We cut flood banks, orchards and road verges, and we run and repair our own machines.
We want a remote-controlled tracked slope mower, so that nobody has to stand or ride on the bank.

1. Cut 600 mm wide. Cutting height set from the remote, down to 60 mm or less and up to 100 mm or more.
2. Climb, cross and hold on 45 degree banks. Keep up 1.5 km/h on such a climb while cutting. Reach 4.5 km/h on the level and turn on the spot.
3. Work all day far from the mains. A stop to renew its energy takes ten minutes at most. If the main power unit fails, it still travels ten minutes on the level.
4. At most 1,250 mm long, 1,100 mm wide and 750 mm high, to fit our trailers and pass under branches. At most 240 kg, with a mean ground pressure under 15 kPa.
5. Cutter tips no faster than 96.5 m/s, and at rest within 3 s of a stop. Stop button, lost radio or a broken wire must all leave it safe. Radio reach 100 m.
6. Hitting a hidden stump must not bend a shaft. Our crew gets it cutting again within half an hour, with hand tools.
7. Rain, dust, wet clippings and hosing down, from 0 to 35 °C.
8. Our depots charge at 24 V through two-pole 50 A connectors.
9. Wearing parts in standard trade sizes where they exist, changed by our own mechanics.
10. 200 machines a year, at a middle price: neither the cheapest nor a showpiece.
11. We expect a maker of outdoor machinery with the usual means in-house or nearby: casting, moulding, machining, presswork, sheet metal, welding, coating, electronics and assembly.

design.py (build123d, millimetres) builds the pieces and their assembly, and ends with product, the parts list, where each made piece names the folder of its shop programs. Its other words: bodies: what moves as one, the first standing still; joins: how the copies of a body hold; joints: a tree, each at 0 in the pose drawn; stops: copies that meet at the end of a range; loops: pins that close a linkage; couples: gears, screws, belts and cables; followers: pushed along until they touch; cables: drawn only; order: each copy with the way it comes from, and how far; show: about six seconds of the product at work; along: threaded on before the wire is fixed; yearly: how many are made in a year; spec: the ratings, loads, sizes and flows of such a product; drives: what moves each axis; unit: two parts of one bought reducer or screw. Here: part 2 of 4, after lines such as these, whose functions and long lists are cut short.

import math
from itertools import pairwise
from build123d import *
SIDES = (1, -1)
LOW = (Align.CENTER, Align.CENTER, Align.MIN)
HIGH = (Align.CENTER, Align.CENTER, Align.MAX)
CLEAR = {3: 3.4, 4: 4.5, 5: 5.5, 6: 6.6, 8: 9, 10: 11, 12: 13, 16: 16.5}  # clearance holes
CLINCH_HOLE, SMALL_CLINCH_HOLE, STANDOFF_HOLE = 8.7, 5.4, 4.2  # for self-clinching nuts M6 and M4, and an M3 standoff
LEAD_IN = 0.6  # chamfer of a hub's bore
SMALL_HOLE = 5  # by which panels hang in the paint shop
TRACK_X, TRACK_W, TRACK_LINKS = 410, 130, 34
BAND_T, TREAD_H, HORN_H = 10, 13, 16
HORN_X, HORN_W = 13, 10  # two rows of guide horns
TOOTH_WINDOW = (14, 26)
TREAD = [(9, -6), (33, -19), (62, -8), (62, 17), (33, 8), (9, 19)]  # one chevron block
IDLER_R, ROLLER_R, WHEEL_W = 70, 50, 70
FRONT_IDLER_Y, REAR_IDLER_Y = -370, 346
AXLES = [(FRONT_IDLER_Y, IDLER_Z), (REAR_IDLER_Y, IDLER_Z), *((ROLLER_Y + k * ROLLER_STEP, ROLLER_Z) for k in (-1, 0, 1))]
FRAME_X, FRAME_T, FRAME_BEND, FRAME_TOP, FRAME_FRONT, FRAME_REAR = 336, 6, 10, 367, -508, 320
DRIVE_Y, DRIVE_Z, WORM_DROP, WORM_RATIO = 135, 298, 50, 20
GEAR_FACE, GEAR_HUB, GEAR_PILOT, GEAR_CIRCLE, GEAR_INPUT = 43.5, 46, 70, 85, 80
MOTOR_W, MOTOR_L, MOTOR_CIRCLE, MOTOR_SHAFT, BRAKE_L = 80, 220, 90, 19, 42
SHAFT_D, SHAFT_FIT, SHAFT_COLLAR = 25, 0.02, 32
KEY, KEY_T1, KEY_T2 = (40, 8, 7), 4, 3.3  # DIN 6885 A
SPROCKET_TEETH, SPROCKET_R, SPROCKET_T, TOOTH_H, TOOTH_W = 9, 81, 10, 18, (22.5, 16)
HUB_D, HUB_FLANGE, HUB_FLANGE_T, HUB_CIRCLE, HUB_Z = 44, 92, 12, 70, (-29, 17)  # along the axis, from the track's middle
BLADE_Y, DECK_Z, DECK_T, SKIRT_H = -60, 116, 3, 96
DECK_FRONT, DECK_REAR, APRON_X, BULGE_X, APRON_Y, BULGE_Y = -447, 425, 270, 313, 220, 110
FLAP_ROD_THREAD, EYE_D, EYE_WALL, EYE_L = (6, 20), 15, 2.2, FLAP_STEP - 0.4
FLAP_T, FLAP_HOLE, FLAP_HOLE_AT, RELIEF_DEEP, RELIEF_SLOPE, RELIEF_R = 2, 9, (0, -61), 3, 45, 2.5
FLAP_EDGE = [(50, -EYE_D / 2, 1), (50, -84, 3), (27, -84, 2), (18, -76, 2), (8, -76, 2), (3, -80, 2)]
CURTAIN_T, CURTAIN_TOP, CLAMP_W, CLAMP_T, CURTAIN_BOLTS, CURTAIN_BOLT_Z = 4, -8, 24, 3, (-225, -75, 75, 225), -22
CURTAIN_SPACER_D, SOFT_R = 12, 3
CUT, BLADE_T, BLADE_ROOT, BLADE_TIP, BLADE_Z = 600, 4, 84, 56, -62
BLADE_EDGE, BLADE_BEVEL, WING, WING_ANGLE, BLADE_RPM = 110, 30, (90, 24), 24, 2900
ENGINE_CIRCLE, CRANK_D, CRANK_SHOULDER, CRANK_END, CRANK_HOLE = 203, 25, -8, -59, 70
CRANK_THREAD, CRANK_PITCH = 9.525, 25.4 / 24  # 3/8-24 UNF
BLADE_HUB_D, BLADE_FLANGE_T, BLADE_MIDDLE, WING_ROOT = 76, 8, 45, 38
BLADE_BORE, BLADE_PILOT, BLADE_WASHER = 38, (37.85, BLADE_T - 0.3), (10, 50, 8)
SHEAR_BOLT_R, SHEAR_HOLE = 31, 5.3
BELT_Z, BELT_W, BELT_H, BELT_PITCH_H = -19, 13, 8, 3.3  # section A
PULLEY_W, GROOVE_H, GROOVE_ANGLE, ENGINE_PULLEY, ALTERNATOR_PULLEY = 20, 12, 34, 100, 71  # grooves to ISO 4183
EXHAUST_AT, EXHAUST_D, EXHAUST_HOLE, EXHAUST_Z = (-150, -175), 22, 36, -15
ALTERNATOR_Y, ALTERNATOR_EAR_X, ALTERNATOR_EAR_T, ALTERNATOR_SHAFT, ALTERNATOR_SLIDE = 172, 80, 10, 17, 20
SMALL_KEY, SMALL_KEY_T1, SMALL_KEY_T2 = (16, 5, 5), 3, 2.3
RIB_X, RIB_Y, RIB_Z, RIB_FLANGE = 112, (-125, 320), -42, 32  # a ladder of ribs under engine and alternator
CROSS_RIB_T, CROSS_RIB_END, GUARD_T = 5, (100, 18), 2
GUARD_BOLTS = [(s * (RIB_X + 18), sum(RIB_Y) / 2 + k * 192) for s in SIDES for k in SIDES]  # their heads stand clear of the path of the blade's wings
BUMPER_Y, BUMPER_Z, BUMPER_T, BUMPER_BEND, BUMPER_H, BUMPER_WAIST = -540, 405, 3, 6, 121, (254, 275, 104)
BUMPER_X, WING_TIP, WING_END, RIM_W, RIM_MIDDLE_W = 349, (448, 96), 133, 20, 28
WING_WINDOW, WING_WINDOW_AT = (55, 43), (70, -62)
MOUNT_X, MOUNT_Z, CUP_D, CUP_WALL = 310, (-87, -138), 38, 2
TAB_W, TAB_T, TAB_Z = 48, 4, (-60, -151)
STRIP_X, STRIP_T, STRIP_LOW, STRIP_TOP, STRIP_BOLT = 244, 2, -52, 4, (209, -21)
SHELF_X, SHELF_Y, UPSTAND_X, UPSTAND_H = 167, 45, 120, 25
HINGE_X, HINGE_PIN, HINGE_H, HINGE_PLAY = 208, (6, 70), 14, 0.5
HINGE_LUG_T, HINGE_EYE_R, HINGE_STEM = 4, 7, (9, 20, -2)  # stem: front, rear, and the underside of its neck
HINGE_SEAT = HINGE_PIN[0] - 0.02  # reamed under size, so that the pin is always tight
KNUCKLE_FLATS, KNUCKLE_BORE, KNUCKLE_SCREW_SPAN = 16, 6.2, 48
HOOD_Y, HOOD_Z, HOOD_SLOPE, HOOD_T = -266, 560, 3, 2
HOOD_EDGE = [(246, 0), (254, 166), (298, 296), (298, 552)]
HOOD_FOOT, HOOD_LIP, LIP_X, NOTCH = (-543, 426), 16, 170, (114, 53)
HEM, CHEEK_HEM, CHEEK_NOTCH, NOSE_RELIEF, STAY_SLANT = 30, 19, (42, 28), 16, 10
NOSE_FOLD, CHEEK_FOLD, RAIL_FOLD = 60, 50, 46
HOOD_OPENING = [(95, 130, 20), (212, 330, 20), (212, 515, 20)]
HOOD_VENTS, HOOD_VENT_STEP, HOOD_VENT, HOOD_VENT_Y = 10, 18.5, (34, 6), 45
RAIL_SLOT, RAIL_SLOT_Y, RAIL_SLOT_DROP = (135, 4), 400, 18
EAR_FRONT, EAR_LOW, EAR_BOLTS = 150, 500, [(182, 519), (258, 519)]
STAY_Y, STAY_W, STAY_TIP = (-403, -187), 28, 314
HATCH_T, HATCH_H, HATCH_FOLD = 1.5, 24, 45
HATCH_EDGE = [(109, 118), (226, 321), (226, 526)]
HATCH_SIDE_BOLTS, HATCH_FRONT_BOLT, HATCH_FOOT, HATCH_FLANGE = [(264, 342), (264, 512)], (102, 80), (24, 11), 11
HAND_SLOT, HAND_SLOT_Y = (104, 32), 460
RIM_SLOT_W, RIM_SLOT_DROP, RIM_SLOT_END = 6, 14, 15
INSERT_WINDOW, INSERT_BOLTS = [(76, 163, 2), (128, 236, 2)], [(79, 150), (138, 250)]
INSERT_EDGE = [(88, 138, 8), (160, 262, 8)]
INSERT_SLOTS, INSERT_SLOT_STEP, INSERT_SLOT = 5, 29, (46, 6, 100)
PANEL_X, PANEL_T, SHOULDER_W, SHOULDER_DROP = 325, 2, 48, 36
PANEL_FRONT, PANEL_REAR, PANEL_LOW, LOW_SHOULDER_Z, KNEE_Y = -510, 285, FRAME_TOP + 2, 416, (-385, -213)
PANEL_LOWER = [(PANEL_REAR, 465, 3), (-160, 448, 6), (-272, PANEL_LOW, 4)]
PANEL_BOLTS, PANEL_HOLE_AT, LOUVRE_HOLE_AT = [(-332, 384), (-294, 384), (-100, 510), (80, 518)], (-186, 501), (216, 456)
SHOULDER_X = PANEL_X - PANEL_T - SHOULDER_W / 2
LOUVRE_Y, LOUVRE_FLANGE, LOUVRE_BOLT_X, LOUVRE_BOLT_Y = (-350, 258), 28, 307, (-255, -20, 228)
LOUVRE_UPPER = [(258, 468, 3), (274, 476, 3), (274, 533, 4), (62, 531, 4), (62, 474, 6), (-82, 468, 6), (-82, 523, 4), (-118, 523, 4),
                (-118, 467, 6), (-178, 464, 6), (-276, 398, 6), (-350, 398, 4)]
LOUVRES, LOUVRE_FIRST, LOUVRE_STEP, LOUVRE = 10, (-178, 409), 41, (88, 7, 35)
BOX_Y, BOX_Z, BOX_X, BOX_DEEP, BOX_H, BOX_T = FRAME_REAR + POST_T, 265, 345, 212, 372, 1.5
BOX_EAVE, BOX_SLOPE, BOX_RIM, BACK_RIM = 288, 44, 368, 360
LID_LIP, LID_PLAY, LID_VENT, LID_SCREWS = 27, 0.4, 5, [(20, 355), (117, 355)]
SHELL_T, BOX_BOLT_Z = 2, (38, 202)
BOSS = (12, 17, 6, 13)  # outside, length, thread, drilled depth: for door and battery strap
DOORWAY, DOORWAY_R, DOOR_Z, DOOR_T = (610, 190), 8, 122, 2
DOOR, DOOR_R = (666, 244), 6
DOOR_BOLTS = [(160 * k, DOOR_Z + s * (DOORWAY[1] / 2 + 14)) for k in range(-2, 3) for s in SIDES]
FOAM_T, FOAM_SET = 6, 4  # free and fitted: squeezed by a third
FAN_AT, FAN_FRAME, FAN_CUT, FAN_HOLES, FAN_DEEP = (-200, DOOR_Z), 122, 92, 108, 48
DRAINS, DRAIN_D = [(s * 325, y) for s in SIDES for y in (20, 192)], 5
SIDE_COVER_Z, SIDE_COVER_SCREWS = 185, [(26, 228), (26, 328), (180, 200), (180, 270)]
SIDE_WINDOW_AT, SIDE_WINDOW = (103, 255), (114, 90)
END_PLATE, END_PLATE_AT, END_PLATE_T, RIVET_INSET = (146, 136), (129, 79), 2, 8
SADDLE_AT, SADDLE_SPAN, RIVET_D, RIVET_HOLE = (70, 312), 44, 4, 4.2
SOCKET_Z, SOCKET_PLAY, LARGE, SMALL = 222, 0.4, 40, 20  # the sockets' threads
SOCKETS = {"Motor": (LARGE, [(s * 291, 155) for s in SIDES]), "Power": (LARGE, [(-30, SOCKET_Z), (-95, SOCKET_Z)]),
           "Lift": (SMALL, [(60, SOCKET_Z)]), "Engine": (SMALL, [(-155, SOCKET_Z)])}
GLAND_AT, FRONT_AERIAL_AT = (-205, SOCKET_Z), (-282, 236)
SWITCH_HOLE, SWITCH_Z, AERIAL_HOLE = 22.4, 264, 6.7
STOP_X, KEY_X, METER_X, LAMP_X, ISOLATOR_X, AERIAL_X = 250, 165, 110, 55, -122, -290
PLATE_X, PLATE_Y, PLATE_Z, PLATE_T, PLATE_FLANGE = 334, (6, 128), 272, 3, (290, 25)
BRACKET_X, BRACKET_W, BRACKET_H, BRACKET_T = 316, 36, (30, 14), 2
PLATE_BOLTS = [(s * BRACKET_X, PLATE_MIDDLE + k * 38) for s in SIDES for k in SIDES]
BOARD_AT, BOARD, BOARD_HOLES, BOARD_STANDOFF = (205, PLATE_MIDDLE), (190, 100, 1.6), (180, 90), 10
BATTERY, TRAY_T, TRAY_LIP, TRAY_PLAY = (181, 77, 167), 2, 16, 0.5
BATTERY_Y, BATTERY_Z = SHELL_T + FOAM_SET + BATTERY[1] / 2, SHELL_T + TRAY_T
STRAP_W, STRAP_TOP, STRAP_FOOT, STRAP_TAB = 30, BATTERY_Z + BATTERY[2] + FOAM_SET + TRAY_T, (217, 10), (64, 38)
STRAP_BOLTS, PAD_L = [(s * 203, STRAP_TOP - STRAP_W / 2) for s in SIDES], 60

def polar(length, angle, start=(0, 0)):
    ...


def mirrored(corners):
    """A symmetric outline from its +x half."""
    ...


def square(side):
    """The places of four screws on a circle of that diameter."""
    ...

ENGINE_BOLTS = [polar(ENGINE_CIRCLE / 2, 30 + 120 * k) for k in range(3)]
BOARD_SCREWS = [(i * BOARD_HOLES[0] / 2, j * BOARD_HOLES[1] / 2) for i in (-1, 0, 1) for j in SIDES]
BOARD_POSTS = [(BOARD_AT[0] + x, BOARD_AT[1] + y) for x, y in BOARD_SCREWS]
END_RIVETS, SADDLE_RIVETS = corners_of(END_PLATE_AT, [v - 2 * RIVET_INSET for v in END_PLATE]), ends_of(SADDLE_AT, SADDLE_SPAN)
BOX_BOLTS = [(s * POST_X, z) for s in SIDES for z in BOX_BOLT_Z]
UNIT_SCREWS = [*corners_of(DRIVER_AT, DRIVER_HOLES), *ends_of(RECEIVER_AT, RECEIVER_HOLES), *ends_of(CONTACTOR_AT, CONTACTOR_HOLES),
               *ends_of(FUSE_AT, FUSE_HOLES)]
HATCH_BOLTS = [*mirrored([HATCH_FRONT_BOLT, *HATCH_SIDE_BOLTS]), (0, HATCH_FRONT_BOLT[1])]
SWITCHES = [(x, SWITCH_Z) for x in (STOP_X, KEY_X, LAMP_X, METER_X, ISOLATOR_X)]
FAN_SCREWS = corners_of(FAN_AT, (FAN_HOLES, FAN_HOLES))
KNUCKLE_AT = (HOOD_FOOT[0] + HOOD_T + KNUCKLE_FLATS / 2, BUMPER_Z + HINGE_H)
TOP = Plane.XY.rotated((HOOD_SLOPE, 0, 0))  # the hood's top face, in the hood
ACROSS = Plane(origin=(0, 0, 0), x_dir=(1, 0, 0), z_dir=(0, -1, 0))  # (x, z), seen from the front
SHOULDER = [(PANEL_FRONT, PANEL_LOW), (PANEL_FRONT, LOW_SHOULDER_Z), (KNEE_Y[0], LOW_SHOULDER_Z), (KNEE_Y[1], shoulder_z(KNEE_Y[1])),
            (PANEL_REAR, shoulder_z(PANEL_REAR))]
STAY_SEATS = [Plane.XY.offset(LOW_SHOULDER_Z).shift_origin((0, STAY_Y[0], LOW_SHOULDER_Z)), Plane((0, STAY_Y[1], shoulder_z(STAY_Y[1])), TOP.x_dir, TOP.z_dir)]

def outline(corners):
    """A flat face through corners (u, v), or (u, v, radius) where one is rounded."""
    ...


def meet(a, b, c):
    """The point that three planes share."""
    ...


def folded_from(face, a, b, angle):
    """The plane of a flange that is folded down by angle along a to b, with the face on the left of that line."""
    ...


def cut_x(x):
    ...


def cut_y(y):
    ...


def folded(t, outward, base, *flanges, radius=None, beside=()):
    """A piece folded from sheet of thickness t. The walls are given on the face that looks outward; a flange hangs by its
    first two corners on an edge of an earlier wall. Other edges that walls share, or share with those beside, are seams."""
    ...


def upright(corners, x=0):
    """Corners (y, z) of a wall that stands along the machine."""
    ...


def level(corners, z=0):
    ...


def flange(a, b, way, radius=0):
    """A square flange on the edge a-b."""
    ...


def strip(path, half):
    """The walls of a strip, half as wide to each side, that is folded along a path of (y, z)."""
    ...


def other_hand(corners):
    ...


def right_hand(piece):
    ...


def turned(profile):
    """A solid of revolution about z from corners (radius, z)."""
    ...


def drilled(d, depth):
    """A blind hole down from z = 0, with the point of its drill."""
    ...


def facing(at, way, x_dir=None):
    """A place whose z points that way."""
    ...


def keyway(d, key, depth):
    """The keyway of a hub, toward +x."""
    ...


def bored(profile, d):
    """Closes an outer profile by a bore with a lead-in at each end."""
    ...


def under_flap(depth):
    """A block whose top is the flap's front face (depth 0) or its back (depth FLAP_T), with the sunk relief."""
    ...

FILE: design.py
def make_flap():
    """Embossed sheet; origin on the axis of its eye, the front toward +z."""
    with BuildPart() as flap:
        with BuildSketch():
            add(outline(mirrored(FLAP_EDGE)))
            with Locations(FLAP_HOLE_AT):
                Circle(FLAP_HOLE / 2, mode=Mode.SUBTRACT)
        extrude(amount=FLAP_T + RELIEF_DEEP, both=True)
        add(under_flap(0), mode=Mode.INTERSECT)
        add(under_flap(FLAP_T), mode=Mode.SUBTRACT)
    return flap.part


def make_flap_eye():
    with BuildPart() as eye:
        Cylinder(EYE_D / 2, EYE_L, rotation=(0, 90, 0))
        Cylinder(EYE_D / 2 - EYE_WALL, EYE_L, rotation=(0, 90, 0), mode=Mode.SUBTRACT)
    return eye.part


def curtain_piece(width, high, low, t, hole):
    with BuildPart() as piece:
        with BuildSketch(ACROSS):
            with Locations((0, (high + low) / 2)):
                RectangleRounded(width, high - low, SOFT_R)
            with Locations([(x, CURTAIN_BOLT_Z) for x in CURTAIN_BOLTS]):
                Circle(hole / 2, mode=Mode.SUBTRACT)
        extrude(amount=-t)
    return piece.part


def make_rear_curtain():
    """Rubber guard against thrown stones; it hangs on the spacers of its bolts"""
    return curtain_piece(2 * APRON_X, CURTAIN_TOP, -SKIRT_H, CURTAIN_T, CURTAIN_SPACER_D)


def make_curtain_strip():
    return curtain_piece(2 * APRON_X - 10, CURTAIN_BOLT_Z + CLAMP_W / 2, CURTAIN_BOLT_Z - CLAMP_W / 2, CLAMP_T, CLEAR[6])


def make_belt_guard():
    """It shuts the ladder of ribs from below, and keeps the grass off the belt"""
    with BuildPart() as guard:
        with BuildSketch(Plane.XY.offset(RIB_Z)):
            with Locations((0, sum(RIB_Y) / 2)):
                RectangleRounded(2 * (RIB_X + RIB_FLANGE), RIB_Y[1] - RIB_Y[0] + 2 * CROSS_RIB_T, 4)
            Circle(BLADE_HUB_D / 2 + 3, mode=Mode.SUBTRACT)
            with Locations(GUARD_BOLTS):
                Circle(CLEAR[6] / 2, mode=Mode.SUBTRACT)
        extrude(amount=-GUARD_T)
    return guard.part


def pulley_rim(pitch_d):
    """The rim with its groove for a belt of section A, from below."""
    r, slope = pitch_d / 2 + BELT_PITCH_H, math.tan(math.radians(GROOVE_ANGLE / 2))
    root = BELT_W / 2 - GROOVE_H * slope
    return [(r, BELT_Z - PULLEY_W / 2), (r, BELT_Z - BELT_W / 2), (r - GROOVE_H, BELT_Z - root), (r - GROOVE_H, BELT_Z + root), (r, BELT_Z + BELT_W / 2),
            (r, BELT_Z + PULLEY_W / 2)]


def blade_hub_profile():
    """From below: the blade's pilot, the flange, a neck that leaves room for the shear bolts' nuts, the pulley."""
    r, neck, (pilot_d, pilot_l), top = BLADE_HUB_D / 2, HUB_D / 2, BLADE_PILOT, BLADE_Z + BLADE_FLANGE_T
    return [(pilot_d / 2 - LEAD_IN, BLADE_Z - pilot_l), (pilot_d / 2, BLADE_Z - pilot_l + LEAD_IN), (pilot_d / 2, BLADE_Z), (r - 0.5, BLADE_Z),
            (r, BLADE_Z + 0.5), (r, top), (neck, top), (neck, BELT_Z - PULLEY_W / 2), *pulley_rim(ENGINE_PULLEY), (neck, BELT_Z + PULLEY_W / 2),
            (neck, CRANK_SHOULDER)]


def make_blade_hub():
    """Blade carrier and belt pulley in one, keyed on the 25 mm crankshaft. A strike shears the two soft M5 bolts (220 N m), and the blade
    slips between flange and washer (150 N m), before the crankshaft yields (700 N m)"""
    with BuildPart() as hub:
        add(turned(bored(blade_hub_profile(), CRANK_D)))
        with BuildSketch():
            add(keyway(CRANK_D, KEY, KEY_T2))
        extrude(amount=BLADE_Z - BLADE_T, mode=Mode.SUBTRACT)
        with Locations([(0, s * SHEAR_BOLT_R, BLADE_Z) for s in SIDES]):
            Cylinder(SHEAR_HOLE / 2, BLADE_FLANGE_T, align=LOW, mode=Mode.SUBTRACT)
    return hub.part


def make_blade_washer():
    return ring(*BLADE_WASHER)


def make_alternator_pulley():
    with BuildPart() as pulley:
        add(turned(bored(pulley_rim(ALTERNATOR_PULLEY), ALTERNATOR_SHAFT)))
        with BuildSketch():
            add(keyway(ALTERNATOR_SHAFT, SMALL_KEY, SMALL_KEY_T2))
        extrude(amount=BLADE_Z, mode=Mode.SUBTRACT)
    return pulley.part


BLADE_HALF = math.sqrt((CUT / 2) ** 2 - (BLADE_TIP / 2) ** 2)  # the tip's leading corner sweeps the cut
BLADE_LAND = 0.4


def blade_blank():
    """Tapered and two-ended, with a lift wing behind each edge; z = 0 is its underside."""
    tip, (wing_l, wing_w), back = BLADE_TIP / 2, WING, BLADE_TIP / 2 - WING_ROOT
    end = [(BLADE_MIDDLE, -BLADE_ROOT / 2, 60), (BLADE_HALF - BLADE_EDGE - 20, -tip, 60), (BLADE_HALF, -tip), (BLADE_HALF, -back),
           (BLADE_HALF - wing_l, -back), (BLADE_HALF - wing_l - 40, tip - 4, 20), (BLADE_MIDDLE, BLADE_ROOT / 2, 60)]
    body = level([*end, *((-c[0], -c[1], *c[2:]) for c in end)])
    run, rise = polar(wing_w, WING_ANGLE)
    wing = [body[3], body[4], (BLADE_HALF - wing_l, run - back, rise, 4), (BLADE_HALF - 3, run - back, rise, 4)]
    with BuildPart() as blank:
        add(folded(BLADE_T, (0, 0, -1), body, wing, [(-c[0], -c[1], *c[2:]) for c in wing], radius=2.5 * BLADE_T))
        with BuildSketch():
            Circle(BLADE_BORE / 2)
            with GridLocations(2 * SHEAR_BOLT_R, 0, 2, 1):
                Circle(SHEAR_HOLE / 2)
        extrude(amount=BLADE_T, mode=Mode.SUBTRACT)
    return blank.part


def make_blade():
    """It turns clockwise, seen from above; the edges are ground on top"""
    run = (BLADE_T - BLADE_LAND) / math.tan(math.radians(BLADE_BEVEL))
    with BuildPart() as blade:
        add(blade_blank())
        for s in SIDES:
            with BuildSketch(cut_x(s * (BLADE_HALF - BLADE_EDGE))):
                add(outline([(-s * BLADE_TIP / 2, BLADE_LAND), (s * (run - BLADE_TIP / 2), BLADE_T), (-s * BLADE_TIP / 2, BLADE_T)]))
            extrude(amount=s * BLADE_EDGE, mode=Mode.SUBTRACT)
    return blade.part


# ---------------------------------------------------------------- bumper

BUMPER_PLAN = [(BUMPER_X, 0), WING_TIP, (WING_TIP[0], WING_END)]


def make_bumper():
    inner, outer, waist = BUMPER_WAIST
    face = [(x, 0, z, *r) for x, z, *r in mirrored([(BUMPER_X, 0), (BUMPER_X, -BUMPER_H), (outer, -BUMPER_H, 4), (inner, -waist, 4)])]
    wings = [[(*a, 0), (*a, -BUMPER_H), (*b, -BUMPER_H), (*b, 0)] for a, b in pairwise(BUMPER_PLAN)]
    along = (Vector(*WING_TIP) - Vector(BUMPER_X, 0)).normalized()
    with BuildPart() as bumper:
        add(folded(BUMPER_T, (0, -1, 0), face, *wings, *map(other_hand, wings), radius=BUMPER_BEND))
        with BuildSketch(ACROSS):
            with Locations([(s * MOUNT_X, MOUNT_Z[0]) for s in SIDES]):
                Circle(CUP_D / 2 - CUP_WALL)
            with Locations([(s * STRIP_BOLT[0], STRIP_BOLT[1]) for s in SIDES]):
                Circle(CLEAR[8] / 2)
        extrude(amount=-BUMPER_T, mode=Mode.SUBTRACT)
        for s in SIDES:
            way = Vector(s * along.X, along.Y)
            with BuildSketch(Plane(Vector(s * BUMPER_X, 0, WING_WINDOW_AT[1]) + way * WING_WINDOW_AT[0], way, way.cross(Vector(0, 0, 1)))):
                RectangleRounded(*WING_WINDOW, 2)
            extrude(amount=2 * BUMPER_T, both=True, mode=Mode.SUBTRACT)
    return bumper.part


def make_bumper_rim():
    """The upper flange, welded inside the bumper."""
    sweep = math.atan2(WING_TIP[1], WING_TIP[0] - BUMPER_X)
    def inside(by):
        return [(BUMPER_X - by * math.tan(sweep / 2), by), (WING_TIP[0] - by, WING_TIP[1] + by * math.tan(math.pi / 4 - sweep / 2)),
                (WING_TIP[0] - by, WING_END)]
    outer, inner = inside(BUMPER_T), inside(RIM_W)
    with BuildPart() as rim:
        with BuildSketch():
            add(outline(mirrored([(*outer[0], BUMPER_BEND), (*outer[1], BUMPER_BEND), outer[2], (*inner[2], 2), (*inner[1], 3), (*inner[0], 3),
                                  (STRIP_X + 12, RIM_W), (STRIP_X + 6, RIM_MIDDLE_W)])))
        extrude(amount=-BUMPER_T)
    return rim.part


CUP_L = FRAME_FRONT - TAB_T - BUMPER_Y - BUMPER_T


def make_bumper_cup():
    with BuildPart() as cup:
        Cylinder(CUP_D / 2, CUP_L, align=LOW)
        Cylinder(CUP_D / 2 - CUP_WALL, CUP_L, align=LOW, mode=Mode.SUBTRACT)
    return cup.part


def make_bumper_tab():
    with BuildPart() as tab:
        with BuildSketch(ACROSS):
            with Locations((0, sum(TAB_Z) / 2)):
                RectangleRounded(TAB_W, TAB_Z[0] - TAB_Z[1], 3)
            with Locations([(0, z) for z in MOUNT_Z]):
                Circle(CLEAR[8] / 2, mode=Mode.SUBTRACT)
        extrude(amount=TAB_T)
    return tab.part


KNUCKLE_L = HINGE_PIN[1] - 2 * (HINGE_LUG_T + HINGE_PLAY)
KNUCKLE_SCREWS = [HINGE_X + s * KNUCKLE_SCREW_SPAN / 2 for s in SIDES]


def make_knuckle():
    """The barrel of a hood hinge: it turns on its pin, and a foot of the hood is screwed to one of its flats, M4."""
    with BuildPart() as knuckle:
        with BuildSketch(Plane.YZ):
            RegularPolygon(KNUCKLE_FLATS / 2, 6, major_radius=False)
            Circle(KNUCKLE_BORE / 2, mode=Mode.SUBTRACT)
        extrude(amount=KNUCKLE_L / 2, both=True)
        with Locations([(x - HINGE_X, 0) for x in KNUCKLE_SCREWS]):
            Cylinder(4 / 2, KNUCKLE_FLATS, mode=Mode.SUBTRACT)
    return knuckle.part


def make_hinge_lug():
    """Origin in the pin. It reaches over from behind, so that the hood's foot swings under it and stops flat on its stem at 90 degrees."""
    (front, rear, neck), r = HINGE_STEM, HINGE_EYE_R
    with BuildPart() as lug:
        with BuildSketch(Plane.YZ):
            Circle(r)
            add(outline([(0, neck), (front, neck, 1), (front, -HINGE_H), (rear, -HINGE_H), (rear, r, 8), (0, r)]))
            Circle(HINGE_SEAT / 2, mode=Mode.SUBTRACT)
        extrude(amount=HINGE_LUG_T / 2, both=True)
    return lug.part


def make_front_strip():
    y = -STRIP_T
    face = [(x, y, z, *r) for x, z, *r in mirrored([(SHELF_X, STRIP_TOP), (SHELF_X, 0), (STRIP_X, 0, 2), (STRIP_X, STRIP_LOW, 2)])]
    shelf = [face[0], face[-1], (-SHELF_X, SHELF_Y / 2, STRIP_TOP), (-UPSTAND_X, SHELF_Y, STRIP_TOP), (UPSTAND_X, SHELF_Y, STRIP_TOP),
             (SHELF_X, SHELF_Y / 2, STRIP_TOP)]
    with BuildPart() as front:
        add(folded(STRIP_T, (0, -1, 0), face, shelf, flange(shelf[3], shelf[4], (0, 0, UPSTAND_H), 3)))
        with BuildSketch(ACROSS):
            with Locations([(s * STRIP_BOLT[0], STRIP_BOLT[1]) for s in SIDES]):
                Circle(CLEAR[8] / 2)
        extrude(amount=STRIP_T, mode=Mode.SUBTRACT)
    return front.part


# ---------------------------------------------------------------- hood and hatch

def hood_walls():
    """The facets of the hood's left half, by name."""
    origin = Vector(0, HOOD_Y, HOOD_Z)
    crease, knee, corner, rear = (TOP.from_local_coords(p) for p in HOOD_EDGE)
    foot = Vector(crease.X, *HOOD_FOOT) - origin
    up = (crease - foot).normalized()
    nose = Plane(crease, (1, 0, 0), Vector(1, 0, 0).cross(up))
    side, cheek = folded_from(nose, foot, crease, NOSE_FOLD), folded_from(TOP, crease, knee, CHEEK_FOLD)
    middle, rail = folded_from(TOP, knee, corner, RAIL_FOLD), folded_from(TOP, corner, rear, RAIL_FOLD)
    hem, high_hem, nose_hem = TOP.offset(-HEM), TOP.offset(-CHEEK_HEM), nose.offset(-HEM)
    seats = [Plane(seat.origin - origin, seat.x_dir, seat.z_dir).offset(HOOD_T) for seat in STAY_SEATS]

    def stay(facet, edge, seat, slant):
        """Down from the facet's lower edge to a foot on the shoulder: its four corners in the facet, and the foot."""
        ys = [seat.origin.Y + k * STAY_W / 2 for k in (-1, 1)]
        low = [meet(facet, seat, cut_y(y)) for y in ys]
        high = [meet(facet, edge, cut_y(y - slant)) for y in ys]
        return [high[0], *low, high[1]], [*low, *((*meet(cut_x(STAY_TIP), seat, cut_y(y)), 12) for y in reversed(ys))]

    front_stay, front_foot = stay(side, nose_hem, seats[0], STAY_SLANT)
    upper_stay, upper_foot = stay(cheek, high_hem, seats[1], 0)
    crease_low = meet(side, cheek, high_hem)
    ear_top = [meet(rail, cut_x(PANEL_X + HOOD_T), cut_y(y - HOOD_Y)) for y in (EAR_FRONT, PANEL_REAR)]
    corner_low = meet(middle, rail, cut_x(PANEL_X + HOOD_T))
    knee_low = meet(cheek, middle, Plane(corner_low, TOP.x_dir, TOP.z_dir))
    start = foot + up * NOSE_RELIEF
    lip = [Vector(x, foot.Y, foot.Z) for x in (LIP_X, crease.X)]
    notch = Vector(NOTCH[0], foot.Y, foot.Z) + up * NOTCH[1]
    ledge = Plane.XY.offset(foot.Z - 3)
    return {
        "top": [crease, knee, corner, rear],
        "nose": [crease, foot, lip[0], (*notch, 3)],
        "lip": flange(*lip, (0, 0, -HOOD_LIP), 3),
        "side": [crease, start, meet(side, ledge, cut_y(start.Y + 5)), meet(side, ledge, nose_hem), *front_stay, meet(side, nose_hem, cut_y(-14)), crease_low],
        "front foot": front_foot,
        "rail": [corner, rear, ear_top[1], corner_low],
        "ear": [*ear_top, *((p.X, p.Y, EAR_LOW - HOOD_Z, 3) for p in reversed(ear_top))],
        "cheek": [knee, crease, crease_low, *upper_stay, meet(cheek, high_hem, cut_y(knee_low.Y - CHEEK_NOTCH[0])),
                  meet(cheek, hem, cut_y(knee_low.Y - CHEEK_NOTCH[1])), knee_low],
        "middle": [knee, knee_low, corner_low, corner],
        "upper foot": upper_foot,
    }


def both_halves(corners):
    return [*corners, *reversed(other_hand(corners))]


def make_hood():
    walls = hood_walls()
    nose = both_halves(walls["nose"])
    halves = [walls[name] for name in ("lip", "side", "front foot", "rail", "ear")]
    cheeks = [walls["cheek"], walls["middle"]]
    rail = folded_from(TOP, *walls["top"][2:], RAIL_FOLD)
    with BuildPart() as hood:
        add(folded(HOOD_T, (0, 0, 1), both_halves(walls["top"]), [nose[-1], *nose[:-1]], *halves, *map(other_hand, halves),
                   beside=[*cheeks, *map(other_hand, cheeks)]))
        with BuildSketch(TOP):
            add(outline(mirrored(HOOD_OPENING)))
            with Locations((0, HOOD_VENT_Y)):
                with GridLocations(HOOD_VENT_STEP, 0, HOOD_VENTS, 1):
                    SlotOverall(*HOOD_VENT, rotation=90)
            with Locations(HATCH_BOLTS):
                Circle(CLINCH_HOLE / 2)
        extrude(amount=-HOOD_T, mode=Mode.SUBTRACT)
        with BuildPart(mode=Mode.PRIVATE) as openings:
            with BuildSketch(rail):
                with Locations((RAIL_SLOT_Y - HOOD_EDGE[2][1], -RAIL_SLOT_DROP)):
                    SlotOverall(*RAIL_SLOT)
            extrude(amount=HOOD_T + 1, both=True)
            with Locations([facing((PANEL_X, y - HOOD_Y, z - HOOD_Z), (1, 0, 0)) for y, z in EAR_BOLTS],
                           facing((SHOULDER_X, STAY_Y[0] - HOOD_Y, LOW_SHOULDER_Z - HOOD_Z), (0, 0, 1))):
                Cylinder(CLEAR[6] / 2, 3 * HOOD_T)
            with Locations([facing((x, HOOD_FOOT[0] - HOOD_Y, KNUCKLE_AT[1] - HOOD_Z), (0, 1, 0)) for x in KNUCKLE_SCREWS]):
                Cylinder(CLEAR[4] / 2, 3 * HOOD_T)
            mirror(about=Plane.YZ)
        add(openings.part, mode=Mode.SUBTRACT)
    return hood.part


def make_hood_cheek_left():
    """The two facets at the hood's waist with the upper stay; a piece of its own that is welded in"""
    walls = hood_walls()
    with BuildPart() as cheek:
        add(folded(HOOD_T, (1, 0, 1), walls["cheek"], walls["middle"], walls["upper foot"], beside=[both_halves(walls["top"]), walls["side"], walls["rail"]]))
        with Locations(facing(STAY_SEATS[1].origin + Vector(SHOULDER_X, -HOOD_Y, -HOOD_Z), TOP.z_dir)):
            Cylinder(CLEAR[6] / 2, 3 * HOOD_T, mode=Mode.SUBTRACT)
    return cheek.part


def make_hood_cheek_right():
    return right_hand(make_hood_cheek_left())


def make_hatch():
    """z = 0 is the hood's top."""
    top = [Vector(*c, HATCH_H) for c in mirrored(HATCH_EDGE)]
    edges = list(pairwise([*top, top[0]]))
    facets, seat = [folded_from(Plane.XY, a, b, HATCH_FOLD) for a, b in edges], Plane.XY.offset(HATCH_T)
    low = [meet(facets[k - 1], facets[k], seat) for k in range(len(top))]
    rims = [[a, b, low[(k + 1) % len(top)], low[k]] for k, (a, b) in enumerate(edges)]
    width, past = HATCH_FOOT

    def foot(a, b):
        """The flange along a rim's lower edge, with a tab for each of its bolts."""
        along = (b - a).normalized()
        out = along.cross(Vector(0, 0, 1))
        bolts = sorted(((Vector(*at) - a).dot(along), (Vector(*at) - a).dot(out)) for at in HATCH_BOLTS)
        edge = [(0, HATCH_FLANGE, 2), ((b - a).length, HATCH_FLANGE, 2)]
        for u, v in (at for at in bolts if 0 < at[0] < (b - a).length and 0 < at[1] < width):
            edge[-1:-1] = [(u - width / 2, HATCH_FLANGE, 1), (u - width / 2, v + past, 10), (u + width / 2, v + past, 10), (u + width / 2, HATCH_FLANGE, 1)]
        return [b, a, *((*(a + along * u + out * v), r) for u, v, r in edge)]

    with BuildPart() as hatch:
        add(folded(HATCH_T, (0, 0, 1), top, *rims, *(foot(low[k], low[(k + 1) % len(top)]) for k in (0, 1, 3, 4, 5))))
        with BuildSketch(Plane.XY.offset(HATCH_H)):
            add(outline(mirrored(INSERT_WINDOW)))
            with Locations((0, HAND_SLOT_Y)):
                RectangleRounded(*HAND_SLOT, 3)
            with Locations(*mirrored(INSERT_BOLTS), *HATCH_BOLTS):
                Circle(CLEAR[6] / 2)
        extrude(amount=-HATCH_H, mode=Mode.SUBTRACT)
        for k in (0, 1, 3, 4):  # air slots in the side rims
            length = (edges[k][1] - edges[k][0]).length
            with BuildSketch(facets[k]):
                with Locations((length / 2, -RIM_SLOT_DROP)):
                    SlotOverall(length - 2 * RIM_SLOT_END, RIM_SLOT_W)
            extrude(amount=HATCH_T + 0.5, both=True, mode=Mode.SUBTRACT)
    return hatch.part


def make_vent_insert():
    (_, y0), (_, y1) = INSERT_BOLTS
    with BuildPart() as insert:
        with BuildSketch():
            add(outline(mirrored(INSERT_EDGE)))
            with Locations(mirrored(INSERT_BOLTS)):
                Circle(CLINCH_HOLE / 2, mode=Mode.SUBTRACT)
            with Locations((0, (y0 + y1) / 2)):
                with GridLocations(INSERT_SLOT_STEP, 0, INSERT_SLOTS, 1):
                    SlotOverall(*INSERT_SLOT, mode=Mode.SUBTRACT)
        extrude(amount=-HATCH_T)
    return insert.part


# ---------------------------------------------------------------- side panels

def make_side_panel():
    with BuildPart() as panel:
        with BuildSketch(Plane.YZ):
            add(outline([SHOULDER[0], *((*c, 2 * PANEL_T) for c in SHOULDER[1:-1]), SHOULDER[-1], *PANEL_LOWER]))
            with Locations(*PANEL_BOLTS, *EAR_BOLTS):
                Circle(CLEAR[6] / 2, mode=Mode.SUBTRACT)
            with Locations(PANEL_HOLE_AT):
                Circle(SMALL_HOLE / 2, mode=Mode.SUBTRACT)
        extrude(amount=PANEL_T / 2, both=True)
    return panel.part


def make_shoulder():
    """The stepped top of a side panel, on which the hood's stays stand."""
    with BuildPart() as shoulder:
        add(folded(PANEL_T, (0, -1, 0), *strip(SHOULDER, SHOULDER_W / 2)))
        with Locations([seat.location for seat in STAY_SEATS]):
            Cylinder(CLINCH_HOLE / 2, 3 * PANEL_T, mode=Mode.SUBTRACT)
    return shoulder.part


def make_louvre_left():
    """Origin on the outer face; it stands on the frame and carries the side panel."""
    web = upright([*((y, FRAME_TOP) for y in LOUVRE_Y), *LOUVRE_UPPER])
    (length, width, slant), outer = LOUVRE, PANEL_X - PANEL_T
    with BuildPart() as louvre:
        add(folded(PANEL_T, (1, 0, 0), web, flange(web[0], web[1], (-LOUVRE_FLANGE, 0, 0), 4)))
        with BuildSketch(Plane.YZ):
            for k in range(LOUVRES):
                middle = (LOUVRE_FIRST[0] + k * LOUVRE_STEP, LOUVRE_FIRST[1] + k)
                if k % 3 == 2:  # every third is broken by a bridge
                    with Locations([polar(s * (length / 4 + 2), slant, middle) for s in SIDES]):
                        SlotOverall(length / 2 - 4, width, rotation=slant)
                else:
                    with Locations(middle):
                        SlotOverall(length, width, rotation=slant)
            with Locations(*PANEL_BOLTS, *EAR_BOLTS):
                Circle(CLINCH_HOLE / 2)
            with Locations(LOUVRE_HOLE_AT):
                Circle(SMALL_HOLE / 2)
        extrude(amount=-PANEL_T, mode=Mode.SUBTRACT)
        with Locations([(LOUVRE_BOLT_X - outer, y, FRAME_TOP) for y in LOUVRE_BOLT_Y]):
            Cylinder(CLEAR[6] / 2, PANEL_T, align=LOW, mode=Mode.SUBTRACT)
    return louvre.part


def make_louvre_right():
    return right_hand(make_louvre_left())


# ---------------------------------------------------------------- rear box

BOX_IN = BOX_X - BOX_T
LID_OUT = LID_PLAY + BOX_T


def chamfer_at(z, out=0):
    """A corner (y, z) on the box's chamfer, or so far outside it."""
    slope = math.radians(BOX_SLOPE)
    return BOX_DEEP + (BOX_EAVE - z) / math.tan(slope) + out / math.sin(slope), z


def make_box_shell():
    """Front wall and floor."""
    with BuildPart() as shell:
        add(folded(SHELL_T, (0, -1, 0), *strip([(0, BOX_RIM), (0, 0), (BOX_DEEP - BOX_T, 0)], BOX_IN)))
        with BuildSketch(ACROSS):
            with Locations(BOX_BOLTS):
                Circle(CLEAR[8] / 2)
            for size, spots in (*SOCKETS.values(), (SMALL, [GLAND_AT])):
                with Locations(spots):
                    Circle((size + SOCKET_PLAY) / 2)
            with Locations(FRONT_AERIAL_AT):
                Circle(AERIAL_HOLE / 2)
            with Locations(STRAP_BOLTS):
                Circle(BOSS[0] / 2 + 0.1)
        extrude(amount=-SHELL_T, mode=Mode.SUBTRACT)
        with BuildSketch():
            with Locations(DRAINS):
                Circle(DRAIN_D / 2)
        extrude(amount=SHELL_T, mode=Mode.SUBTRACT)
    return shell.part


def make_box_back():
    """Chamfer and rear wall, with the switch panel and the batteries' doorway"""
    with BuildPart() as back:
        add(folded(BOX_T, (0, 1, 1), *strip([chamfer_at(BACK_RIM), (BOX_DEEP, BOX_EAVE), (BOX_DEEP, 0)], BOX_IN)))
        with BuildSketch(ACROSS.offset(-BOX_DEEP)):
            with Locations((0, DOOR_Z)):
                RectangleRounded(*DOORWAY, DOORWAY_R)
            with Locations(DOOR_BOLTS):
                Circle(BOSS[0] / 2 + 0.1)
            with Locations(SWITCHES):
                Circle(SWITCH_HOLE / 2)
            with Locations((AERIAL_X, SWITCH_Z)):
                Circle(AERIAL_HOLE / 2)
        extrude(amount=BOX_T, mode=Mode.SUBTRACT)
    return back.part


def make_box_top():
    """The lid over fuses and electrics. Its rear lip stands off the chamfer: the fan's air and the batteries' gas leave there, out of the rain."""
    low, out = BOX_H - LID_LIP, LID_VENT + BOX_T
    side = upright([(-LID_OUT, BOX_H), chamfer_at(BOX_H, out), chamfer_at(low, out), (-LID_OUT, low)], BOX_X + LID_OUT)
    top, rear, _, front = ([a, b, *other_hand([b, a])] for a, b in pairwise([*side, side[0]]))
    with BuildPart() as lid:
        add(folded(BOX_T, (0, 0, 1), top, [rear[-1], *rear[:-1]], [*front[1:], front[0]], side, other_hand(side)))
        with BuildSketch(Plane.YZ):
            with Locations(LID_SCREWS):
                Circle(CLEAR[4] / 2)
        extrude(amount=BOX_X + LID_OUT, both=True, mode=Mode.SUBTRACT)
    return lid.part

def box_end(rivets, nuts, window=None):
    with BuildPart() as end:
        with BuildSketch(Plane.YZ):
            add(outline([(0, 0, 2 * SHELL_T), (0, BOX_RIM), (*chamfer_at(BOX_RIM), 2 * BOX_T), (BOX_DEEP, BOX_EAVE, 2 * BOX_T), (BOX_DEEP, 0)]))
            with Locations(rivets):
                Circle(RIVET_HOLE / 2, mode=Mode.SUBTRACT)
            with Locations(nuts):
                Circle(SMALL_CLINCH_HOLE / 2, mode=Mode.SUBTRACT)
            if window:
                with Locations(SIDE_WINDOW_AT):
                    RectangleRounded(*window, DOORWAY_R, mode=Mode.SUBTRACT)
        extrude(amount=BOX_T / 2, both=True)
    return end.part


def make_box_end_left():
    return box_end(END_RIVETS, [*LID_SCREWS, *SIDE_COVER_SCREWS], SIDE_WINDOW)


def make_box_end_right():
    return box_end([*END_RIVETS, *SADDLE_RIVETS], LID_SCREWS)


def make_side_cover():
    """The screwed panel on the left end, over the leads behind the shelf; it is bedded on sealant."""
    top = BOX_H - LID_LIP - 1
    with BuildPart() as cover:
        with BuildSketch(Plane.YZ):
            add(outline([(*c, 2) for c in ((0, SIDE_COVER_Z), (0, top), chamfer_at(top), (BOX_DEEP, BOX_EAVE), (BOX_DEEP, SIDE_COVER_Z))]))
            with Locations(SIDE_COVER_SCREWS):
                Circle(CLEAR[4] / 2, mode=Mode.SUBTRACT)
        extrude(amount=BOX_T)
    return cover.part


def make_boss():
    """Tapped blind and welded all round, so that no water follows the thread. The door seats on it, which sets the gasket's squeeze."""
    d, length, size, depth = BOSS
    with BuildPart() as boss:
        Cylinder(d / 2, length, align=HIGH)
        add(drilled(size, depth), mode=Mode.SUBTRACT)
    return boss.part


def make_end_plate():
    with BuildPart() as plate:
        with BuildSketch(Plane.YZ):
            with Locations(END_PLATE_AT):
                RectangleRounded(*END_PLATE, 3)
            with Locations(END_RIVETS):
                Circle(RIVET_HOLE / 2, mode=Mode.SUBTRACT)
        extrude(amount=END_PLATE_T / 2, both=True)
    return plate.part


def door_piece(hole, t, window=None):
    with BuildPart() as piece:
        with BuildSketch(ACROSS):
            with Locations((0, DOOR_Z)):
                RectangleRounded(*DOOR, DOOR_R)
                if window:
                    RectangleRounded(*window, DOORWAY_R, mode=Mode.SUBTRACT)
            with Locations(DOOR_BOLTS):
                Circle(hole / 2, mode=Mode.SUBTRACT)
        extrude(amount=-t)
    return piece.part


def make_box_door():
    """The batteries' cover, with the filter fan"""
    with BuildPart() as door:
        add(door_piece(CLEAR[6], DOOR_T))
        with BuildSketch(ACROSS):
            with Locations(FAN_AT):
                RectangleRounded(FAN_CUT, FAN_CUT, 2)
            with Locations(FAN_SCREWS):
                Circle(SMALL_CLINCH_HOLE / 2)
        extrude(amount=-DOOR_T, mode=Mode.SUBTRACT)
    return door.part


def make_door_gasket():
    """Closed-cell EPDM foam, self-adhesive, at its free thickness"""
    return door_piece(BOSS[0], FOAM_T, DOORWAY)


def make_shelf_bracket():
    """A channel on the front wall; z = 0 is its top"""
    (root, tip), half = BRACKET_H, BRACKET_W / 2
    top = level(mirrored([(half, SHELL_T), (half, PLATE_Y[1])]))
    web = [top[0], top[1], (half, PLATE_Y[1], -tip, 3), (half, SHELL_T, -root)]
    with BuildPart() as bracket:
        add(folded(BRACKET_T, (0, 0, 1), top, web, other_hand(web)))
        with Locations([(0, y) for x, y in PLATE_BOLTS if x > 0]):
            Cylinder(CLINCH_HOLE / 2, BRACKET_T, align=HIGH, mode=Mode.SUBTRACT)
    return bracket.part


def make_mounting_plate():
    """An aluminium shelf that is wired on the bench and let in from above; it spreads the driver's heat. z = 0 is its top"""
    half, drop = PLATE_FLANGE
    top = level(mirrored([(PLATE_X, y, 4) for y in PLATE_Y]))
    with BuildPart() as plate:
        add(folded(PLATE_T, (0, 0, 1), top, *(flange((-half, y, 0), (half, y, 0), (0, 0, -drop), 3) for y in PLATE_Y)))
        with BuildSketch():
            with Locations(PLATE_BOLTS):
                Circle(CLEAR[6] / 2)
            with Locations(UNIT_SCREWS):
                Circle(SMALL_CLINCH_HOLE / 2)
            with Locations(BOARD_POSTS):
                Circle(STANDOFF_HOLE / 2)
        extrude(amount=-PLATE_T, mode=Mode.SUBTRACT)
    return plate.part


def make_battery_tray():
    """A low pan, spot-welded to the floor; the batteries are lifted in one at a time"""
    half, deep = BATTERY[0] + 2 * TRAY_PLAY + TRAY_T, BATTERY[1] / 2 + TRAY_PLAY + TRAY_T
    floor = level(mirrored([(half, -deep), (half, deep)]))
    with BuildPart() as tray:
        add(folded(TRAY_T, (0, 0, -1), floor, *(flange(a, b, (0, 0, TRAY_LIP)) for a, b in pairwise([*floor, floor[0]]))))
    return tray.part


def make_battery_strap():
    """A hat round both batteries, bolted to the front wall, with a tab over each of them"""
    (tip, foot), (tab_w, tab_l), low = STRAP_FOOT, STRAP_TAB, STRAP_TOP - STRAP_W
    side, rear = BATTERY[0] + FOAM_SET + TRAY_T, BATTERY_Y + BATTERY[1] / 2 + TRAY_T
    back, leg, ear = ([(*a, STRAP_TOP), (*a, low), (*b, low), (*b, STRAP_TOP)]
                      for a, b in pairwise([(-side, rear), (side, rear), (side, foot + TRAY_T), (tip, foot + TRAY_T)]))
    tab = flange(*((BATTERY[0] / 2 + s * tab_w / 2, rear, STRAP_TOP) for s in SIDES), (0, -tab_l, 0), 3)
    with BuildPart() as strap:
        add(folded(TRAY_T, (0, 1, 0), back, leg, ear, tab, *map(other_hand, (leg, ear, tab))))
        with BuildSketch(cut_y(foot)):
            with Locations(STRAP_BOLTS):
                Circle(CLEAR[6] / 2)
        extrude(amount=-TRAY_T, mode=Mode.SUBTRACT)
    return strap.part


def make_battery_pad():
    """Self-adhesive foam in the strap and on the front wall, at its free thickness; it takes up the batteries' tolerances"""
    with BuildPart() as pad:
        with BuildSketch():
            RectangleRounded(PAD_L, STRAP_W, SOFT_R)
        extrude(amount=FOAM_T)
    return pad.part


def make_control_board():
    """Reads the receiver and a tilt sensor; works the contactor, driver, brakes, lift, starter and engine stop"""
    with BuildPart() as board:
        with BuildSketch():
            RectangleRounded(*BOARD[:2], 3)
            with Locations(BOARD_SCREWS):
                Circle(3.2 / 2, mode=Mode.SUBTRACT)
        extrude(amount=BOARD[2])
    return board.part


# ---------------------------------------------------------------- bought: the rubber track

TRACK_WHEELS = [(*AXLES[0], IDLER_R), (*AXLES[1], IDLER_R), (DRIVE_Y, DRIVE_Z, SPROCKET_R)]


def wraps(wheels):
    """For each wheel of a belt, anticlockwise: the angles at which the belt meets and leaves it."""
    leaves = [math.degrees(math.atan2(b[1] - a[1], b[0] - a[0]) - math.acos((a[2] - b[2]) / math.dist(a[:2], b[:2]))) for a,
              b in pairwise([*wheels, wheels[0]])]
    return [(leaves[k - 1], leaves[k - 1] + (leaves[k] - leaves[k - 1]) % 360) for k in range(len(wheels))]


def loop(wheels, out):
    """The line of a belt, so far outside its wheels."""
    arcs = [[polar(r + out, angle, (u, v)) for angle in (a, (a + b) / 2, b)] for (u, v, r), (a, b) in zip(wheels, wraps(wheels))]
    return Wire([edge for arc, after in pairwise([*arcs, arcs[0]]) for edge in (Edge.make_three_point_arc(*arc), Edge.make_line(arc[-1], after[0]))])


SPROCKET_PHASE = sum(wraps(TRACK_WHEELS)[-1]) / 2  # a tooth stands in the middle of the wrap


def track_stations(shift):
    """A place on the cord line at each link, z outward, counted from that tooth."""
    line = loop(TRACK_WHEELS, BAND_T / 2)
    first = line.param_at_point(polar(SPROCKET_R + BAND_T / 2, SPROCKET_PHASE, TRACK_WHEELS[-1]))
    places = [(first + (k + shift) / TRACK_LINKS) % 1 for k in range(TRACK_LINKS)]
    return [facing((0, p.X, p.Y), (0, t.Y, -t.X), (1, 0, 0)) for p, t in ((line @ u, line % u) for u in places)]


def make_track():
    with BuildPart() as block:
        with BuildSketch(Plane.XY.offset(1.5)):
            add(outline(TREAD))
        extrude(amount=BAND_T / 2 + TREAD_H - 1.5, taper=14)
    with BuildPart() as horns:
        with BuildSketch(Plane.YZ.offset(HORN_X)):
            add(outline([(-13, -3), (13, -3), (5, -BAND_T / 2 - HORN_H), (-5, -BAND_T / 2 - HORN_H)]))
        extrude(amount=HORN_W / 2, both=True)
        mirror(about=Plane.YZ)
    with BuildPart() as track:
        with BuildSketch(Plane.YZ):
            add(Face(loop(TRACK_WHEELS, BAND_T), [loop(TRACK_WHEELS, 0)]))
        extrude(amount=TRACK_W / 2, both=True)
        with Locations(track_stations(0)):
            Box(*TOOTH_WINDOW, 2 * BAND_T, mode=Mode.SUBTRACT)
        with Locations(track_stations(0.5)):
            add(horns.part)
        with Locations(track_stations(0.25)):
            add(block.part)
        with Locations(track_stations(0.75)):
            add(right_hand(block.part))
        with BuildSketch(Plane.XY):  # the tread flattens on the ground
            Rectangle(2 * TRACK_W, 3 * REAR_IDLER_Y)
        extrude(amount=-TREAD_H, mode=Mode.SUBTRACT)
    return track.part


# ---------------------------------------------------------------- bought: gearmotors

ALONG_Y = (90, 0, 0)  # turns a cylinder's axis to -y
WORM_R, WORM_WHEEL_R, HOLLOW_D, QUILL_D, MOTOR_FLANGE_T, GEAR_TAP = 9.5, 40, 40, 30, 8, 14
MOTOR_KEY, MOTOR_SHAFT_L = (6, 25, 6), 35


def make_gearbox_case():
    """Output along x through the origin, worm below it, motor toward -y."""
    with BuildPart() as case:
        with BuildSketch(Plane.YZ):
            add(outline([(-60, 60, 12), (60, 60, 12), (60, -84, 6), (-60, -84, 6)]))
        extrude(amount=GEAR_FACE - 6, both=True)
        with Locations([(s * (GEAR_FACE - 6), 0, z) for s in SIDES for z in (-58, -66, -74)]):  # cooling grooves
            Box(6, 96, 4, mode=Mode.SUBTRACT)
        Cylinder(50, 2 * GEAR_FACE, rotation=(0, 90, 0))
        Cylinder(GEAR_PILOT / 2, 2 * GEAR_HUB - 1, rotation=(0, 90, 0))
        with Locations((0, -60, -WORM_DROP)):
            Cylinder(30, GEAR_INPUT - 60, rotation=ALONG_Y, align=LOW)
        with BuildSketch(Plane((0, -GEAR_INPUT, -WORM_DROP), (1, 0, 0), (0, -1, 0))):
            RectangleRounded(MOTOR_W, MOTOR_W, 5)
            with Locations(square(MOTOR_CIRCLE)):
                Circle(6 / 2, mode=Mode.SUBTRACT)
        extrude(amount=-GEAR_TAP)
        Cylinder(HOLLOW_D / 2 + 0.04, 2 * GEAR_HUB, rotation=(0, 90, 0), mode=Mode.SUBTRACT)
        Cylinder(WORM_WHEEL_R + 2, 24.4, rotation=(0, 90, 0), mode=Mode.SUBTRACT)
        with Locations((0, -GEAR_INPUT, -WORM_DROP)):
            add(turned([(0, 0), (35, 0), (35, -3.5), (QUILL_D / 2 + 0.04, -3.5), (QUILL_D / 2 + 0.04, -45.2), (WORM_R + 0.04, -45.2), (WORM_R + 0.04, -130.2),
                        (0, -130.2)]), rotation=ALONG_Y, mode=Mode.SUBTRACT)
        with Locations([facing((s * GEAR_FACE, *p), (s, 0, 0)) for s in SIDES for p in square(GEAR_CIRCLE)]):
            Cylinder(8 / 2, GEAR_TAP, align=HIGH, mode=Mode.SUBTRACT)
    return case.part


def make_worm_wheel():
    """The gearbox's hollow output, 25 H8 with a keyway."""
    with BuildPart() as output:
        Cylinder(HOLLOW_D / 2, 2 * GEAR_HUB)
        Cylinder(WORM_WHEEL_R, 24)
        with BuildSketch():
            Circle(SHAFT_D / 2)
            add(keyway(SHAFT_D, KEY, KEY_T2))
        extrude(amount=GEAR_HUB, both=True, mode=Mode.SUBTRACT)
    return output.part


def motor_key():
    return Pos(MOTOR_SHAFT / 2 - 0.5, 0, -22) * Solid.make_box(MOTOR_KEY[2], MOTOR_KEY[0], MOTOR_KEY[1], Plane((-3, -3, -MOTOR_KEY[1] / 2)))


def make_worm():
    """Origin on the motor flange, z toward the motor."""
    with BuildPart() as worm:
        add(turned([(MOTOR_SHAFT / 2, -4), (QUILL_D / 2, -4), (QUILL_D / 2, -45), (WORM_R, -45), (WORM_R, -130), (0, -130), (0, -MOTOR_SHAFT_L),
                    (MOTOR_SHAFT / 2, -MOTOR_SHAFT_L)]))
        with BuildSketch():
            add(keyway(MOTOR_SHAFT, MOTOR_KEY, 2.8))
        extrude(amount=-MOTOR_SHAFT_L, mode=Mode.SUBTRACT)
    return worm.part


ROTOR = [(0, -MOTOR_SHAFT_L), (MOTOR_SHAFT / 2 - 0.01, -MOTOR_SHAFT_L), (MOTOR_SHAFT / 2 - 0.01, 25), (20, 25), (20, MOTOR_L - 25), (5.5, MOTOR_L - 25),
         (5.5, MOTOR_L + 25), (0, MOTOR_L + 25)]
MOTOR_OUTLET = (MOTOR_W / 2 + 16, MOTOR_L - 75)  # the cable's gland: above the axis, along it


def make_motor_stator():
    with BuildPart() as stator:
        with BuildSketch():
            RectangleRounded(MOTOR_W, MOTOR_W, 5)
            with Locations(square(MOTOR_CIRCLE)):
                Circle(CLEAR[6] / 2, mode=Mode.SUBTRACT)
        extrude(amount=MOTOR_FLANGE_T)
        with BuildSketch():
            Rectangle(MOTOR_W, MOTOR_W)
            with GridLocations(MOTOR_W, MOTOR_W, 2, 2):
                RectangleRounded(30, 30, 7, mode=Mode.SUBTRACT)
        extrude(amount=MOTOR_L)
        Cylinder(34.98, 3, align=HIGH)
        with Locations((0, MOTOR_W / 2, MOTOR_OUTLET[1])):
            Cylinder(13, MOTOR_OUTLET[0] - MOTOR_W / 2, rotation=ALONG_Y, align=HIGH)
        add(turned([(0, -4), (MOTOR_SHAFT / 2 + 0.03, -4), (MOTOR_SHAFT / 2 + 0.03, 24.8), (20.6, 24.8), (20.6, MOTOR_L - 24.8), (5.54, MOTOR_L - 24.8),
                    (5.54, MOTOR_L), (0, MOTOR_L)]), mode=Mode.SUBTRACT)
    return stator.part


def make_motor_rotor():
    with BuildPart() as rotor:
        add(turned(ROTOR))
        add(motor_key())
    return rotor.part


def make_motor_brake():
    return turned([(5.6, MOTOR_L), (37, MOTOR_L), (37, MOTOR_L + BRAKE_L - 4, 3), (24, MOTOR_L + BRAKE_L), (0, MOTOR_L + BRAKE_L), (0, MOTOR_L + 26),
                   (5.6, MOTOR_L + 26)])


# ---------------------------------------------------------------- bought: engine, alternator, belt and actuator

ENGINE_FOOT_H, CRANKCASE_R, CRANKCASE_H, CRANK_JOURNAL, CRANK_TAP = 20, 92, 132, 35, 30
CRANK_KEY_Z, COWL_H, HEAD_Y = -34, 215, -222
STARTER_AT, ENGINE_BRAKE_AT, ENGINE_BRAKE_R, ENGINE_BRAKE_Z = (-122, 30), (-82, 76), 20, 72


def make_engine_block():
    """224 cc, vertical shaft, cylinder forward; origin on the mounting face."""
    with BuildPart() as block:
        Cylinder(CRANKCASE_R, CRANKCASE_H, align=LOW)
        Cylinder(CRANK_HOLE / 2 - 5, 6, align=HIGH)
        with BuildSketch():
            with PolarLocations(ENGINE_CIRCLE / 2 - 10, 3, 30):
                SlotCenterToCenter(20, 26)
        extrude(amount=ENGINE_FOOT_H)
        with Locations(ENGINE_BOLTS):
            Cylinder(8 / 2, ENGINE_FOOT_H, align=LOW, mode=Mode.SUBTRACT)
        with Locations((0, -80, 76)):
            Cylinder(42, -80 - HEAD_Y - 25, rotation=ALONG_Y, align=LOW)
        for k in range(8):  # cooling fins
            with BuildSketch(ACROSS.offset(122 + 9 * k)):
                with Locations((0, 76)):
                    RectangleRounded(112, 104, 14)
            extrude(amount=3)
        with BuildSketch(ACROSS.offset(-HEAD_Y - 30)):  # head and valve cover
            with Locations((0, 70)):
                RectangleRounded(104, 96, 16)
        extrude(amount=30)
        with BuildSketch(ACROSS.offset(-HEAD_Y)):
            with Locations((0, 66)):
                RectangleRounded(82, 74, 18)
        extrude(amount=14, taper=12)
        with Locations((0, -207, 90)):  # inlet and exhaust stubs
            Cylinder(13, 2 * 78, rotation=(0, 90, 0))
        with Locations(facing((CRANKCASE_R - 14, 0, 28), (0.8, 0, 1))):  # oil filler, clear of the cowl
            Cylinder(13, 120, align=LOW)
        Cylinder(CRANK_JOURNAL / 2 + 0.04, 3 * CRANKCASE_H, mode=Mode.SUBTRACT)
    return block.part


def make_engine_cowl():
    """Fan cowl with its recoil starter, the fuel tank behind and the air cleaner at the left."""
    with BuildPart() as cowl:
        with BuildSketch(Plane.XY.offset(CRANKCASE_H)):
            Circle(128)
            add(outline(mirrored([(70, -205, 25), (112, -60)])))
        extrude(amount=COWL_H - CRANKCASE_H - 10)
        with Locations((0, 0, COWL_H - 10)):
            Cone(112, 84, 44, align=LOW)
        with Locations((0, 0, COWL_H + 34)):
            with PolarLocations(66, 16):
                Box(28, 8, 10, mode=Mode.SUBTRACT)
        with BuildSketch(Plane.XY.offset(CRANKCASE_H + 10)):
            add(outline(mirrored([(134, 30, 10), (134, 184, 40)])))
            Circle(118, mode=Mode.SUBTRACT)
        extrude(amount=98)
        with Locations((70, 142, CRANKCASE_H + 108)):  # filler cap
            Cylinder(28, 22, align=LOW)
        with BuildSketch(Plane.XY.offset(52)):
            add(outline([(78, -232, 8), (160, -232, 18), (160, -110, 18), (78, -110, 8)]))
        extrude(amount=120)
        with Locations((0, 0, CRANKCASE_H)):
            Cylinder(CRANKCASE_R - 4, 52, align=LOW, mode=Mode.SUBTRACT)
    return cowl.part


def make_engine_silencer():
    with BuildPart() as silencer:
        with BuildSketch(Plane.XY.offset(22)):
            add(outline([(-78, -228, 8), (-182, -228, 12), (-182, -120, 12), (-78, -120, 8)]))
        extrude(amount=98)
        with Locations([(-130, -228, 40 + 16 * k) for k in range(5)]):  # slots of the heat shield
            Box(72, 6, 6, mode=Mode.SUBTRACT)
        with Locations((*EXHAUST_AT, EXHAUST_Z)):  # tail pipe with its spark arrester: down through the deck, into the blade's draught
            Cylinder(EXHAUST_D / 2, 22 - EXHAUST_Z, align=LOW)
            Cylinder(EXHAUST_D / 2 - 1.5, 40 - EXHAUST_Z, align=LOW, mode=Mode.SUBTRACT)
    return silencer.part


def make_engine_starter():
    with BuildPart() as starter:
        with Locations((*STARTER_AT, 26)):
            Cylinder(30, CRANKCASE_H - 26, align=LOW)
        with Locations((STARTER_AT[0] - 22, STARTER_AT[1] + 30, 60)):  # solenoid
            Cylinder(16, 50, align=LOW)
    return starter.part


def make_engine_brake():
    """A spring puts its pad on the flywheel and earths the ignition; this solenoid holds it off while the engine may run."""
    with BuildPart() as brake:
        with Locations((*ENGINE_BRAKE_AT, ENGINE_BRAKE_Z)):
            Cylinder(ENGINE_BRAKE_R - 0.5, CRANKCASE_H - ENGINE_BRAKE_Z, align=LOW)
    return brake.part


def make_crankshaft():
    r, journal = (CRANK_D - SHAFT_FIT) / 2, CRANK_JOURNAL / 2
    with BuildPart() as crank:
        add(turned([(0, CRANK_END), (r - 1, CRANK_END), (r, CRANK_END + 1), (r, CRANK_SHOULDER), (journal, CRANK_SHOULDER), (journal, CRANKCASE_H + 0.2),
                    (80, CRANKCASE_H + 0.2), (80, CRANKCASE_H + 45), (0, CRANKCASE_H + 45)]))
        with Locations((0, 0, CRANK_END)):
            Cylinder(CRANK_THREAD / 2, CRANK_TAP, align=LOW, mode=Mode.SUBTRACT)
        with BuildSketch(cut_y(CRANK_D / 2 - KEY_T1)):
            with Locations((0, CRANK_KEY_Z)):
                SlotOverall(*KEY[:2], rotation=90)
        extrude(amount=-KEY_T1, mode=Mode.SUBTRACT)
    return crank.part


ALTERNATOR_R, ALTERNATOR_H, ALTERNATOR_TAP = 64, 118, 20
ALTERNATOR_END = BELT_Z - PULLEY_W / 2 + 1


def make_alternator_case():
    with BuildPart() as case:
        add(turned([(12.04, 0), (ALTERNATOR_R, 0), (ALTERNATOR_R, ALTERNATOR_H, 10), (0, ALTERNATOR_H), (0, 95.2), (40.6, 95.2), (40.6, 19.8), (12.04, 19.8)]))
        with Locations((0, 0, 60)):
            with PolarLocations(ALTERNATOR_R, 18, 10):
                Box(10, 8, 70, mode=Mode.SUBTRACT)
        with BuildSketch():
            SlotCenterToCenter(2 * ALTERNATOR_EAR_X, 28)
            Circle(30, mode=Mode.SUBTRACT)
            with GridLocations(2 * ALTERNATOR_EAR_X, 0, 2, 1):
                Circle(CLEAR[8] / 2, mode=Mode.SUBTRACT)
        extrude(amount=ALTERNATOR_EAR_T)
        with Locations((-ALTERNATOR_R - 8, 0, 85)):  # rectifier and regulator
            Box(30, 56, 44)
    return case.part


def make_alternator_rotor():
    r, shoulder = (ALTERNATOR_SHAFT - SHAFT_FIT) / 2, BELT_Z + PULLEY_W / 2
    with BuildPart() as rotor:
        add(turned([(4, ALTERNATOR_END), (r, ALTERNATOR_END), (r, shoulder), (12, shoulder), (12, 20), (40, 20), (40, 95), (0, 95),
                    (0, ALTERNATOR_END + ALTERNATOR_TAP), (4, ALTERNATOR_END + ALTERNATOR_TAP)]))
        with Locations((ALTERNATOR_SHAFT / 2 - SMALL_KEY_T1 + SMALL_KEY[2] / 2, 0, BELT_Z)):
            Box(SMALL_KEY[2], SMALL_KEY[1], SMALL_KEY[0])  # sold with its key
    return rotor.part


def make_v_belt():
    line = loop([(0, 0, ENGINE_PULLEY / 2), (0, ALTERNATOR_Y, ALTERNATOR_PULLEY / 2)], 0)
    low = BELT_W / 2 - BELT_H * math.tan(math.radians(GROOVE_ANGLE / 2))
    with BuildPart() as belt:
        with BuildSketch(Plane((0, -ENGINE_PULLEY / 2, 0), (0, -1, 0), (-1, 0, 0))):
            add(outline([(BELT_PITCH_H, -BELT_W / 2), (BELT_PITCH_H, BELT_W / 2), (BELT_PITCH_H - BELT_H, low), (BELT_PITCH_H - BELT_H, -low)]))
        sweep(path=line)
    return belt.part


RAM_MOTOR_OFF, RAM_GEAR = 38, (14, 44)
